Subject: Round woven basket for the table range

Hello,

We sell tableware to cafés, guest houses and gift shops. Customers keep asking for a small round woven wooden basket with a carrying handle, for bread rolls, biscuits, napkins or sewing things. Please design one for us. We expect to sell 10,000 a year.

The opening should be at least 150 mm clear and the inside at least 40 mm deep. People carry it in one hand, with 120 mm free between rim and handle. Nothing may hang over the opening while it is being filled, from whichever side of the table. When the basket is put down, the handle should stay ready to grasp, and clearing the opening should take a push of less than 2 N.

A normal load is 1.5 kg. Somebody will overfill it, so it must also hold 5 kg for a minute. Empty, it should weigh no more than 260 g. It ships ready to carry, in our standard carton, 230 mm inside each way.

It lives indoors, through damp summers and dry heated winters, and is wiped but never washed. It must not rock on a table, and no sharp points may be within reach. We want red and natural wood on the outside, but no dyed face may touch the food.

We can pay 16 euros each, ex works. The maker is a basket works. Its weavers work by hand, and their time is the largest cost. It has woodworking machines but no metal shop, so any metal must be a stock item.

Kind regards,
Purchasing, table range

The designer's answer:

**1. Loads and room**

Five kilograms plus the basket is about 51 N. I design for 60 N at the handle, so 30 N at each side, and for 20 N of contents in daily use. The carton limits width and height to 230 mm with the handle up. With the wall and the handle's fixings, the carton and the 150 mm opening leave a rim between about 165 and 200 mm across; I take 180 mm. The 40 mm depth, a 9 mm floor and 2 mm under it need 51 mm; the body is 58 mm high.

**2. A handle that leaves the opening free**

A fixed hoop is simplest, but it stands over the opening. Two side grips leave it free but need both hands. I choose one tall arch that swings on two opposite pivots.

The pivots lie 52 mm above the table, in the middle of the rim. The arch's centre line rises 147.5 mm above them, which leaves 140 mm between rim and handle. The arch clears the basket all round and swings 107° to either side, until its crown nears the table.

**3. A board floor**

A woven floor would carry the uprights across the base. Twelve through-strips 1.2 mm thick would pile up 14.4 mm at the centre and take a lot of weaving time. A board is flat and also sets the spacing of the uprights. A solid maple disc this size could move about 2 mm across the grain between summer and winter, so I use maple-faced plywood, 176 mm across.

The thickness is 9 mm. The floor weighs about 144 g (211 cm³ at 0.68 g/cm³), and 12 mm would add 48 g and break the mass limit. Two lines of fasteners enter the edge, 2 mm apart in height. In a 6 mm board they would have only about 1.5 mm of wood above and below.

**4. Uprights in two layers**

Dipping colours both faces of a splint, so a single red upright would put dye against the food. Each upright is therefore a pair: 1.2 mm natural maple inside and 0.6 mm dyed maple outside, both 12 mm wide.

There are 24 pairs. A closed row that goes over one and under the next needs an even number. I also want rivets and rim tacks on alternate uprights, with the two rivets opposite each other, and that needs a multiple of four.

**5. Few, wide rows**

Between the bands there are 34 mm to fill. Six narrow rows would mean about 168 passes over or under an upright. Three rows need 84, so the price decides for three: two of 13.5 mm and one of 6 mm, with 0.5 mm between them for swelling.

The strips are 0.8 mm maple, woven damp. Each row runs on over its own start past four uprights, about 80 mm. Both ends are trapped there, without glue or clamping time.

**6. Bands that lock the wall**

All bands are 12 mm wide. At the rim, a 1.5 mm inner band and a 2 mm outer band grip the uprights. Twelve tacks go through every second upright, and their points are turned back into the inner band. At the base, a 1.5 mm band covers the staples and is tacked to the floor through the other uprights. A red strip, 10 mm wide, lies over each outer band.

The band ends overlap at full thickness. Tapering them would look neater, but three bands have six ends, which is 60,000 hand-cut tapers a year. I accept a step of about 2.7 mm at the back of the rim.

**7. Pivots that keep their drag**

From outside inward, each pivot has a rivet head, the handle, a 9 mm spacer, the five layers of the rim, and a curved spring washer under the rivet's tail. With a flat washer, 0.12 mm of drying and bedding in would release the joint. The spring washer is pressed in by 0.25 mm and clamps with an estimated 28 N. After losing 0.12 mm it still gives about 15 N.

New, with the handle slipping on the spacers, the drag is 2 × 28 × (0.35 × 4.2 + 0.25 × 3) = 124 N·mm. Dry, it is about 67 N·mm. The handle's own weight makes at most about 14 N·mm.

The spacer puts the rivet in bending. From the middle of the handle to the middle of the rim stack is 13.7 mm, so 30 × 13.7 / 2.65 = 155 MPa in a 3 mm shank. Soft rivet steel yields at roughly 200 MPa. A 2.5 mm shank would see 268 MPa.

**8. The handle strip**

The handle is maple, 16 × 3.5 mm, steam-bent so that the grain follows the arch. An arch sawn from board would have short grain at the shoulders. Suppose an 80 mm wide hand lifts 60 N and the rim gives the legs no support. The crown then sees 30 × (100.75 − 20) / 31.5 = 77 MPa, against about 100 MPa for straight-grained maple. At 3 mm thick it would see 105 MPa.

**Making, at 10,000 a year**

- Floor: routed and notched from plywood on a vacuum table. The notch corners are rounded for the cutter.
- Uprights: veneer strip cut to length, flat and of one section. The red veneer is dyed beforehand.
- Weavers: damp veneer strip. The tightest bend is 14 mm, over 17 thicknesses.
- Bands: steamed strip with eased edges, curled to lapped hoops. The red strips are curled veneer.
- Handle: strip drilled flat, steam-bent, then rounded at both ends.
- Spacers: turned, drilled and parted from maple dowel.
- Bought from stock: plated tacks in four lengths, 9 × 8 mm staples, 3 mm semi-tubular rivets and curved spring washers.

**Assembly**

1. Put the inner rim band and the floor on the weaving form.
2. Set the uprights in the floor's notches, red outward, and staple each pair.
3. Weave the three rows, with their overlaps staggered.
4. Wrap the bottom band with its red strip and tack it.
5. Let the weave dry and pack the rows.
6. Wrap the outer rim band with its red strip round the tops of the uprights; tack, and clinch the points into the inner band.
7. Drill each pivot hole in one pass through the tacked rim, so that the five layers line up.
8. Fit spacers, handle, washers and rivets. Set the rivets with the washers not quite flat.

**Check against the brief**

- Opening 150 mm: met, 165 mm between the rivet tails.
- Depth 40 mm: met, 47 mm.
- Hand room 120 mm: met, 140 mm.
- Opening free for filling from either side: met, the handle swings 107° each way.
- Handle stays ready to grasp, and a push under 2 N clears the opening: to be tested. I expect 0.8 N at the crown when new and 0.45 N when dry.
- 1.5 kg in use, 5 kg for a minute: to be tested. The closest margins are the rivet and the crown. If one pale pivot upright took a whole 30 N, the wood above its hole would hold about 2 × 3.4 × 1.2 × 8 = 65 N.
- Mass 260 g: met, about 230 g.
- Carton 230 mm: met, 208 × 183 × 201 mm.
- No rocking: to be tested. The basket stands on its bottom band, with the floor 2 mm clear of the table.
- No sharp points: met by design, since the tack points end inside the wood. Each basket is felt over by hand.
- Damp and dry seasons: to be tested. Plywood, plated steel and the spring washers serve this.
- Wiped, never washed: to be tested. The dyed strips have no coat over them, so a damp cloth must show whether colour comes off before the veneer is ordered.
- Red outside, no dyed face to the food: met.
- Metal from stock: met.
- 16 euros: not costed. Three rows, untapered laps, no glue and bought fasteners serve it.

Weak spots I accept: the rim's lap shows a step and an open wedge. The top row only lies against the rim and is not clamped in it. The twelve uprights that carry rim tacks are held to the floor by their staples alone, 5.7 mm deep.

design.py (build123d, millimetres) builds the pieces and their assembly, and ends with product, the parts list, where each made piece names the folder of its shop programs. Its other words: bodies: what moves as one, the first standing still; joins: how the copies of a body hold; joints: a tree, each at 0 in the pose drawn; holds_by: the pair that keeps a setting, or hand, or load; lifted: off the floor for this move; order: each copy with the way it comes from, and how far; show: about six seconds of the product at work; set: formed after fitting; in_place: wound, tied or threaded where it sits; carries: the load of its use; yearly: how many are made in a year; spec: the ratings, loads, sizes and flows of such a product.

FILE: design.py
"""Round basket of woven maple splints on a board floor, with a steam-bent swing handle."""
from math import acos, asin, cos, degrees, radians, sin, sqrt, tan

from build123d import *


# Floor
FLOOR_D = 176
FLOOR_T = 9
FLOOR_Z = 2  # the basket stands on its bottom band, with the floor clear of the table
NOTCH_DEPTH, NOTCH_R = 2.4, 2.2  # each notch seats a pair of uprights and keeps their staple clear of the band

# Uprights: a pale splint that carries the load, faced outside with a thin red one.
# The rim bands cup them by 0.2 and so pinch them; they are drawn flat, with their edges in the bands
BODY_H = 58
UPRIGHTS = 24
PITCH = 360 / UPRIGHTS
UPRIGHT_W = 12
UPRIGHT_Z = 1  # both ends stop this far short of the bands' edges
UPRIGHT_L = BODY_H - 2 * UPRIGHT_Z
UPRIGHT_T, RED_T = 1.2, 0.6
WALL_T = UPRIGHT_T + RED_T
WALL_IN = FLOOR_D / 2 - NOTCH_DEPTH
WALL_OUT = WALL_IN + WALL_T

# Bands: each outer one is wrapped together with its red trim strip
BAND_W, BAND_EDGE_R = 12, 0.5
RIM_BAND_T, INNER_BAND_T, BOTTOM_BAND_T = 2, 1.5, 1.5
TRIM_W, TRIM_T = 10, RED_T
RIM_IN = WALL_IN - INNER_BAND_T
RIM_OUT = WALL_OUT + RIM_BAND_T + TRIM_T
BOTTOM_OUT = FLOOR_D / 2 + BOTTOM_BAND_T + TRIM_T
BOTTOM_Z = BAND_W / 2
RIM_Z = BODY_H - BAND_W / 2  # middle of the rim bands, and the handle's axis

# Laps: the ends of a band lie on each other at full thickness, which shows at the back of the rim as a small step and an open wedge
LAP = 40  # degrees; two tacks go through it, one near each end
LAP_GAP = 0.05
KNEE_OFFSET = 40  # the bend at the top of the ramp is this much tighter than the hoop
RIM_STEP = RIM_BAND_T + TRIM_T + LAP_GAP
INNER_STEP = INNER_BAND_T + LAP_GAP
BOTTOM_STEP = BOTTOM_BAND_T + TRIM_T + LAP_GAP
RIM_LAP_AT, INNER_LAP_AT = 90, 270
BOTTOM_LAP_AT = 105

# Weavers, with room between the rows to swell; the top one lies against the rim
WEAVER_W, ROW_GAP = 13.5, 0.5
WEAVER_T = 0.8
ROW_PITCH = WEAVER_W + ROW_GAP
TOP_WEAVER_W = BODY_H - 2 * BAND_W - 2 * ROW_PITCH
WEAVE_PINCH = 0.1  # a row is drawn this far into the edges of the uprights that it presses on
CREST_R, TROUGH_R = 14, 35  # bends outside and inside an upright
WEAVER_LAP = 4  # uprights past which a row is woven double
WEAVER_LAPS_AT = (15, 120, 75)  # staggered

# Pivots: the burr under each rivet's tail is a curved spring washer. It presses head, handle and spacer together
# with 28 N, and still with 15 N when the wood has dried and bedded in; that drag keeps the handle up
PIVOT_ANGLES = (0, 180)
PIVOT_HOLE = 3.2  # in the wall, drilled in one pass through the tacked rim
SPACER_D, SPACER_L, SPACER_CHAMFER = 12.5, 9, 0.3
RIVET_D = 3
RIVET_HEAD_D, RIVET_HEAD_H = 8, 1.3
RIVET_TAIL_D, RIVET_TAIL_H, RIVET_BORE = 4.8, 0.9, 2
BURR_D = 8
BURR_T, BURR_FREE_H, BURR_FITTED_H = 0.25, 0.6, 0.35
BURR_X = sqrt(RIM_IN**2 - (BURR_D / 2) ** 2)  # its edge bears on the inner band

# Handle: a horseshoe whose legs toe in and end flat on the spacers
HANDLE_W, HANDLE_T, HANDLE_EDGE_R = 16, 3.5, 1
HANDLE_X = RIM_OUT + SPACER_L + HANDLE_T / 2
HANDLE_RISE, HANDLE_TAIL = 147.5, 14
CROWN_R, CROWN_ANGLE, SHOULDER_R = 90, 25, 111
TOE_R, TOE_ANGLE = 100, 4
SWING = 107  # degrees each way on a standing basket, until the crown lies on the table
RIVET_X = HANDLE_X + HANDLE_T / 2  # under the head
RIVET_GRIP = RIVET_X - BURR_X + BURR_FITTED_H

# Tacks and staples
TACK_D = 1.2  # driven straight through the steamed bands and splints
TACK_HEAD_D, TACK_HEAD_H, TACK_HEAD_R = 3.2, 0.5, 0.4
BOTTOM_TACK_L, RIM_TACK_L, FRONT_TACK_L, BACK_TACK_L = 16, 7, 9, 10
TACK_POINT, TACK_TIP_D = 1, 0.2
CLINCH_R, CLINCH_PROUD = 0.7, 0.2  # the point curls back into the inner band
RIM_GRIP = RIM_OUT - RIM_IN
STAPLE_WIRE, STAPLE_W, STAPLE_L = 0.6, 9, 8
STAPLE_Z = 8  # a staple fastens each pair of uprights to the floor, and carries it with the bottom tacks
STAPLE_PROUD = 0.5  # the crown lies on the red splint, inside the notch

# Bottom tacks and rivets go through the even uprights, rim tacks through the odd ones.
ANGLES = [k * PITCH for k in range(UPRIGHTS)]
PLAIN_ANGLES = [a for a in ANGLES if a not in PIVOT_ANGLES]
BOTTOM_TACKS, RIM_TACKS = ANGLES[::2], ANGLES[1::2]
BACK_TACKS = [a for a in RIM_TACKS if abs(a - RIM_LAP_AT) < LAP / 2]
FRONT_TACKS = [a for a in RIM_TACKS if abs(a - INNER_LAP_AT) < LAP / 2]
SIDE_TACKS = [a for a in RIM_TACKS if a not in BACK_TACKS + FRONT_TACKS]


def radial(angle, r, z):
    """A place on the wall, with its Z axis pointing outward."""
    return Rot(Z=angle) * Pos(r, 0, z) * Rot(Y=90)


def polar(r, angle):
    return Vector(r, 0).rotate(Axis.Z, angle)


def hoop_line(r, step, lap_at, lap_inside=False):
    """Centre line of a lapped hoop: an arc at r, a ramp, and an arc at r + step."""
    ramp = degrees(acos(KNEE_OFFSET / (KNEE_OFFSET + step)))
    first = LAP if lap_inside else 360 - ramp
    with BuildLine() as line:
        under = CenterArc((0, 0), r, lap_at - LAP / 2, first)
        slope = PolarLine(under @ 1, KNEE_OFFSET * tan(radians(ramp)), direction=under % 1)
        knee = JernArc(slope @ 1, slope % 1, r - KNEE_OFFSET, ramp)
        JernArc(knee @ 1, knee % 1, r + step, 360 + LAP - first - ramp)
    return line.wire()


def rim_line(depth):
    """Centre line of a strip that lies so deep under the rim's red face."""
    return hoop_line(RIM_OUT - depth, RIM_STEP, RIM_LAP_AT)


def bottom_line(depth):
    return hoop_line(BOTTOM_OUT - depth, BOTTOM_STEP, BOTTOM_LAP_AT)


def inner_band_line():
    return hoop_line(WALL_IN - INNER_BAND_T / 2 - INNER_STEP, INNER_STEP, INNER_LAP_AT, lap_inside=True)


def weaver_span(k):
    """A row's way from upright k to the next, taut over their edges. In the lap it is the inner of two layers, and a turn later the outer."""
    side = -1 if k % 2 else 1  # outside the even uprights
    middle, reach = WALL_IN + WALL_T / 2, side * (WALL_T / 2 - WEAVE_PINCH)
    leaves = Vector(middle + reach, UPRIGHT_W / 2).rotate(Axis.Z, k * PITCH)
    meets = Vector(middle - reach, -UPRIGHT_W / 2).rotate(Axis.Z, (k + 1) * PITCH)
    layer = -1 if k < WEAVER_LAP else 1 if k >= UPRIGHTS - 1 else 0
    shift, gap = layer * (WEAVER_T + LAP_GAP) / 2, meets - leaves
    way = gap.normalized().rotate(Axis.Z, side * degrees(asin((WEAVER_T + 2 * abs(shift)) / gap.length)))
    return Axis(leaves + gap / 2 + way.rotate(Axis.Z, -90) * shift, way)


def weaver_line():
    """Centre line of a row. It starts on the outside of the upright on +X, goes round, and is woven on over its start.
    Each end is trapped between an upright and the other layer."""
    spans = [weaver_span(k) for k in range(-1, UPRIGHTS + WEAVER_LAP)]
    waves = [a.intersect(b) for a, b in zip(spans, spans[1:])]
    first_edge, last_edge = polar(UPRIGHT_W / 2, -90), polar(UPRIGHT_W / 2, (WEAVER_LAP - 1) * PITCH + 90)
    start = spans[0].intersect(Plane(first_edge, z_dir=first_edge))
    end = spans[-1].intersect(Plane(last_edge, z_dir=last_edge))
    with BuildLine() as line:
        FilletPolyline(start, *waves, end, radius=[CREST_R, TROUGH_R] * (len(waves) // 2))
    return line.wire()


def handle_line():
    """Centre line of the handle, lying flat, with its pivots on the X axis."""
    toe = radians(TOE_ANGLE)
    with BuildLine() as line:
        crown = CenterArc((0, HANDLE_RISE - CROWN_R), CROWN_R, 90 + CROWN_ANGLE, -2 * CROWN_ANGLE)
        shoulder = JernArc(crown @ 1, crown % 1, SHOULDER_R, CROWN_ANGLE - 90 - TOE_ANGLE)
        lean = (shoulder @ 1).X - HANDLE_X - TOE_R * (1 - cos(toe))
        leg = PolarLine(shoulder @ 1, lean / sin(toe), direction=shoulder % 1)
        ankle = JernArc(leg @ 1, leg % 1, TOE_R, TOE_ANGLE)
        tail = Line(ankle @ 1, (HANDLE_X, -HANDLE_TAIL))
        mirror([shoulder, leg, ankle, tail], about=Plane.YZ)
    return line.wire()


def bent_strip(line, thickness, width, edge_r=0, pivots=()):
    with BuildPart() as strip:
        with BuildSketch(Plane(line @ 0, x_dir=(line % 0).rotate(Axis.Z, 90), z_dir=line % 0)) as section:
            Rectangle(thickness, width)
            if edge_r:
                fillet(section.vertices(), edge_r)
        sweep(path=line)
        for angle in pivots:
            with Locations(radial(angle, RIM_OUT, 0)):
                Hole(PIVOT_HOLE / 2, depth=2 * RIM_GRIP)
    return strip.part


def make_floor():
    with BuildPart() as floor:
        with BuildSketch():
            Circle(FLOOR_D / 2)
            with PolarLocations(WALL_IN + NOTCH_R, UPRIGHTS):
                SlotCenterToCenter(UPRIGHT_W, 2 * NOTCH_R, rotation=90, mode=Mode.SUBTRACT)
        extrude(amount=FLOOR_T)
    return floor.part


def make_upright(thickness):
    with BuildPart() as upright:
        with BuildSketch():
            Rectangle(thickness, UPRIGHT_W)
        extrude(amount=UPRIGHT_L)
    return upright.part


def make_pivot_upright(thickness):
    with BuildPart() as upright:
        add(make_upright(thickness))
        with Locations(Plane.YZ * Pos(0, RIM_Z - UPRIGHT_Z)):
            Hole(PIVOT_HOLE / 2)
    return upright.part


def make_weaver():
    return bent_strip(weaver_line(), WEAVER_T, WEAVER_W)


def make_top_weaver():
    return bent_strip(weaver_line(), WEAVER_T, TOP_WEAVER_W)


def make_inner_band():
    return bent_strip(inner_band_line(), INNER_BAND_T, BAND_W, BAND_EDGE_R, PIVOT_ANGLES)


def make_rim_band():
    return bent_strip(rim_line(TRIM_T + RIM_BAND_T / 2), RIM_BAND_T, BAND_W, BAND_EDGE_R, PIVOT_ANGLES)


def make_rim_trim():
    return bent_strip(rim_line(TRIM_T / 2), TRIM_T, TRIM_W, pivots=PIVOT_ANGLES)


def make_bottom_band():
    return bent_strip(bottom_line(TRIM_T + BOTTOM_BAND_T / 2), BOTTOM_BAND_T, BAND_W, BAND_EDGE_R)


def make_bottom_trim():
    return bent_strip(bottom_line(TRIM_T / 2), TRIM_T, TRIM_W)


def make_handle():
    with BuildPart() as handle:
        add(bent_strip(handle_line(), HANDLE_T, HANDLE_W, HANDLE_EDGE_R))
        with BuildSketch(Plane.YZ):  # seen from the side: round ends and the pivot hole
            with Locations((-HANDLE_TAIL, 0)):
                SlotOverall(2 * HANDLE_RISE, HANDLE_W, align=(Align.MIN, Align.CENTER))
            Circle(PIVOT_HOLE / 2, mode=Mode.SUBTRACT)
        extrude(amount=2 * HANDLE_X, both=True, mode=Mode.INTERSECT)
    return handle.part


def make_spacer():
    with BuildPart() as spacer:
        with BuildSketch():
            Circle(SPACER_D / 2)
        extrude(amount=SPACER_L)
        chamfer(spacer.edges().filter_by(GeomType.CIRCLE), SPACER_CHAMFER)
        Hole(PIVOT_HOLE / 2)
    return spacer.part


def make_rivet():
    """As set: the head on z = 0, the hollow tail rolled over the burr."""
    with BuildPart() as rivet:
        with BuildSketch(Plane.XZ):
            Ellipse(RIVET_HEAD_D / 2, RIVET_HEAD_H)
            with Locations((0, -RIVET_GRIP)):
                Ellipse(RIVET_TAIL_D / 2, RIVET_TAIL_H)
            Rectangle(RIVET_HEAD_D, RIVET_GRIP, align=(Align.CENTER, Align.MAX), mode=Mode.SUBTRACT)
            Rectangle(RIVET_D, RIVET_GRIP, align=(Align.CENTER, Align.MAX))
            split(bisect_by=Plane.YZ)
        revolve(axis=Axis.Z)
        with Locations((0, 0, -RIVET_GRIP)):
            Hole(RIVET_BORE / 2, depth=RIVET_TAIL_H)
    return rivet.part


def make_burr():
    """As fitted: two sides of its rim on z = 0, and its crown bowed down against the rivet's tail."""
    with BuildPart() as burr:
        with BuildSketch(Plane.YZ):
            with BuildLine():
                ThreePointArc((-BURR_D / 2, -BURR_T / 2), (0, BURR_T / 2 - BURR_FITTED_H), (BURR_D / 2, -BURR_T / 2))
            trace(line_width=BURR_T)
        extrude(amount=BURR_D, both=True)
        Cylinder(BURR_D / 2, 2 * BURR_FREE_H, mode=Mode.INTERSECT)
        Hole(PIVOT_HOLE / 2)
    return burr.part


def make_tack(length, grip=None):
    """The head on z = 0. With a grip, the point comes through and is clinched back into the wood."""
    with BuildPart() as tack:
        with BuildLine(Plane.XZ) as path:
            if grip:
                shank = Line((0, 0), (0, CLINCH_R + TACK_D / 2 - CLINCH_PROUD - grip))
                JernArc(shank @ 1, shank % 1, CLINCH_R, degrees((length - shank.length - TACK_POINT) / CLINCH_R))
            else:
                Line((0, 0), (0, TACK_POINT - length))
        with BuildSketch():
            Circle(TACK_D / 2)
        sweep()
        with Locations(Plane(path.wire() @ 1, z_dir=path.wire() % 1)):
            Cone(TACK_D / 2, TACK_TIP_D / 2, TACK_POINT, align=(Align.CENTER, Align.CENTER, Align.MIN))
        Cylinder(TACK_HEAD_D / 2, TACK_HEAD_H, align=(Align.CENTER, Align.CENTER, Align.MIN))
        fillet(tack.edges().sort_by(Axis.Z)[-1], TACK_HEAD_R)
    return tack.part


def make_staple():
    """The top of the crown on z = 0."""
    side, crown = (STAPLE_W - STAPLE_WIRE) / 2, -STAPLE_WIRE / 2
    with BuildPart() as staple:
        with BuildLine(Plane.YZ):
            FilletPolyline((-side, -STAPLE_L), (-side, crown), (side, crown), (side, -STAPLE_L), radius=STAPLE_WIRE)
        with BuildSketch(Plane.XY.offset(-STAPLE_L)):
            with Locations((0, -side)):
                Circle(STAPLE_WIRE / 2)
        sweep()
    return staple.part


if __name__ == "__main__":
    upright, pivot_upright = make_upright(UPRIGHT_T), make_pivot_upright(UPRIGHT_T)
    red_upright, red_pivot_upright = make_upright(RED_T), make_pivot_upright(RED_T)
    weaver, spacer, rivet, burr, staple = make_weaver(), make_spacer(), make_rivet(), make_burr(), make_staple()
    tack, rim_tack = make_tack(BOTTOM_TACK_L), make_tack(RIM_TACK_L, RIM_GRIP)
    back_tack, front_tack = make_tack(BACK_TACK_L, RIM_GRIP + RIM_STEP), make_tack(FRONT_TACK_L, RIM_GRIP + INNER_STEP)
    inner, outer = Pos(WALL_IN + UPRIGHT_T / 2, 0, UPRIGHT_Z), Pos(WALL_OUT - RED_T / 2, 0, UPRIGHT_Z)
    assembly = Compound(children=[
        Pos(Z=FLOOR_Z) * make_floor(),  # Floor-1
        *[Rot(Z=a) * inner * upright for a in PLAIN_ANGLES],  # Inner upright
        *[Rot(Z=a) * outer * red_upright for a in PLAIN_ANGLES],  # Red upright
        *[Rot(Z=a) * inner * pivot_upright for a in PIVOT_ANGLES],  # Inner pivot upright
        *[Rot(Z=a) * outer * red_pivot_upright for a in PIVOT_ANGLES],  # Red pivot upright
        *[radial(a, WALL_OUT + STAPLE_PROUD, STAPLE_Z) * staple for a in ANGLES],  # Staple
        *[Rot(Z=WEAVER_LAPS_AT[k]) * Pos(Z=BAND_W + k * ROW_PITCH + WEAVER_W / 2) * weaver for k in (0, 1)],  # Weaver
        Rot(Z=WEAVER_LAPS_AT[2]) * Pos(Z=BAND_W + 2 * ROW_PITCH + TOP_WEAVER_W / 2) * make_top_weaver(),  # Top weaver-1
        Pos(Z=BOTTOM_Z) * make_bottom_band(),  # Bottom band-1
        Pos(Z=BOTTOM_Z) * make_bottom_trim(),  # Bottom trim-1
        *[radial(a, BOTTOM_OUT + BOTTOM_STEP * (abs(a - BOTTOM_LAP_AT) < LAP / 2), BOTTOM_Z) * tack for a in BOTTOM_TACKS],  # Bottom tack
        Pos(Z=RIM_Z) * make_inner_band(),  # Inner band-1
        Pos(Z=RIM_Z) * make_rim_band(),  # Rim band-1
        Pos(Z=RIM_Z) * make_rim_trim(),  # Rim trim-1
        *[radial(a, RIM_OUT, RIM_Z) * rim_tack for a in SIDE_TACKS],  # Rim tack
        *[radial(a, RIM_OUT + RIM_STEP, RIM_Z) * back_tack for a in BACK_TACKS],  # Back lap tack
        *[radial(a, RIM_OUT, RIM_Z) * front_tack for a in FRONT_TACKS],  # Front lap tack
        *[radial(a, RIM_OUT, RIM_Z) * spacer for a in PIVOT_ANGLES],  # Spacer
        Pos(Z=RIM_Z) * Rot(X=90) * make_handle(),  # Handle-1
        *[radial(a, BURR_X, RIM_Z) * burr for a in PIVOT_ANGLES],  # Burr
        *[radial(a, RIVET_X, RIM_Z) * rivet for a in PIVOT_ANGLES],  # Rivet
    ])


def maple(folder, finish="maple"):
    return {"folder": folder, "material": "maple", "finish": finish}


def splint(folder, finish="maple"):
    """Thin veneer, which bends by hand."""
    return {**maple(folder, finish), "flexible": True}


def basket_tack(length):
    return {"bought": f"basket tack (nail) {TACK_D}x{length}, zinc plated", "material": "steel", "finish": "zinc steel"}


def from_outside(piece, angles, travel=20):
    """One step for each copy, which comes toward the wall along its radius."""
    return [{"put": [f"{piece}-{k}"], "from": list(polar(1, a)), "travel": travel} for k, a in enumerate(angles, 1)]


RED = "#a63846 dyed maple"  # the veneer comes dyed, so the red pieces have no step for it
ANTIQUE = "#6e5a40 copper"

product = {
    "name": "Round splint basket with swing handle",
    "yearly": 10000,
    "pieces": {
        "Floor": {"folder": "floor", "material": "plywood", "finish": "maple"},
        "Inner upright": splint("upright"),
        "Red upright": splint("red_upright", RED),
        "Inner pivot upright": splint("pivot_upright"),
        "Red pivot upright": splint("red_pivot_upright", RED),
        "Weaver": splint("weaver"),
        "Top weaver": splint("top_weaver"),
        "Bottom band": maple("bottom_band"),
        "Bottom trim": splint("bottom_trim", RED),
        "Inner band": maple("inner_band"),
        "Rim band": maple("rim_band"),
        "Rim trim": splint("rim_trim", RED),
        "Spacer": maple("spacer"),
        "Handle": maple("handle"),
        "Staple": {"bought": f"fine wire staple type 71, {STAPLE_W}x{STAPLE_L}, zinc plated", "material": "steel", "finish": "zinc steel"},
        "Bottom tack": basket_tack(BOTTOM_TACK_L),
        "Rim tack": {**basket_tack(RIM_TACK_L), "set": True},
        "Back lap tack": {**basket_tack(BACK_TACK_L), "set": True},
        "Front lap tack": {**basket_tack(FRONT_TACK_L), "set": True},
        "Burr": {"bought": f"curved spring washer (wave washer) {PIVOT_HOLE}x{BURR_D}x{BURR_T}, free height {BURR_FREE_H}",
                 "material": "stainless spring steel 301", "finish": ANTIQUE},
        "Rivet": {"bought": "semi-tubular truss-head rivet 1/8 x 13/16 in (3x20.6), plated", "set": True, "material": "cold-heading steel C10C", "finish": ANTIQUE},
    },
    "bodies": {"basket": ["Floor-1"], "handle": ["Handle-1"]},
    "joins": [["Rivet-1", "Burr-1", "stake"], ["Rivet-2", "Burr-2", "stake"]],
    # The handle has no stop: with the basket lifted, it turns all round. Both spacers drag on it alike; one is named
    "joints": [{"name": "swing", "type": "hinge", "on": "basket", "moves": "handle", "at": [0, 0, RIM_Z], "axis": [1, 0, 0],
                "lifted": True, "holds_by": ["Spacer-1", "Handle-1"]}],
    "order": [
        {"put": ["Floor-1"]},
        *from_outside("Inner upright", PLAIN_ANGLES),
        *from_outside("Inner pivot upright", PIVOT_ANGLES),
        *from_outside("Red upright", PLAIN_ANGLES),
        *from_outside("Red pivot upright", PIVOT_ANGLES),
        *from_outside("Staple", ANGLES),
        # The rows are woven damp, over and under the uprights
        *[{"put": [row], "in_place": "threaded"} for row in ("Weaver-1", "Weaver-2", "Top weaver-1")],
        {"put": ["Bottom band-1"], "from": [0, 0, -1], "travel": 20},
        {"put": ["Bottom trim-1"], "in_place": "wound"},
        *from_outside("Bottom tack", BOTTOM_TACKS),
        *[{"put": [band], "from": [0, 0, 1], "travel": 20} for band in ("Inner band-1", "Rim band-1")],
        {"put": ["Rim trim-1"], "in_place": "wound"},
        *from_outside("Rim tack", SIDE_TACKS),
        *from_outside("Back lap tack", BACK_TACKS),
        *from_outside("Front lap tack", FRONT_TACKS),
        # Only now are the two pivot holes drilled, each in one pass through all five layers of the rim
        *from_outside("Spacer", PIVOT_ANGLES),
        {"put": ["Handle-1"], "from": [0, 0, 1], "travel": 40},
        {"put": ["Burr-1", "Burr-2"], "from": [0, 0, 1], "travel": 20},
        *from_outside("Rivet", PIVOT_ANGLES, 30),
    ],
    "show": [{"move": {"swing": SWING}, "seconds": 1.5}, {"move": {"swing": -SWING}, "seconds": 3}, {"move": {"swing": 0}, "seconds": 1.5}],
    "carries": [{"on": ["Floor-1"], "newtons": 20}],  # 2 kg in use
    "spec": {"size": [208, 183, 201], "grams": 230,
             "loads": [{"on": "Handle-1", "newtons": 60, "way": [0, 0, 1], "at": [0, 0, RIM_Z + HANDLE_RISE]}]},  # 6 kg proof load
}
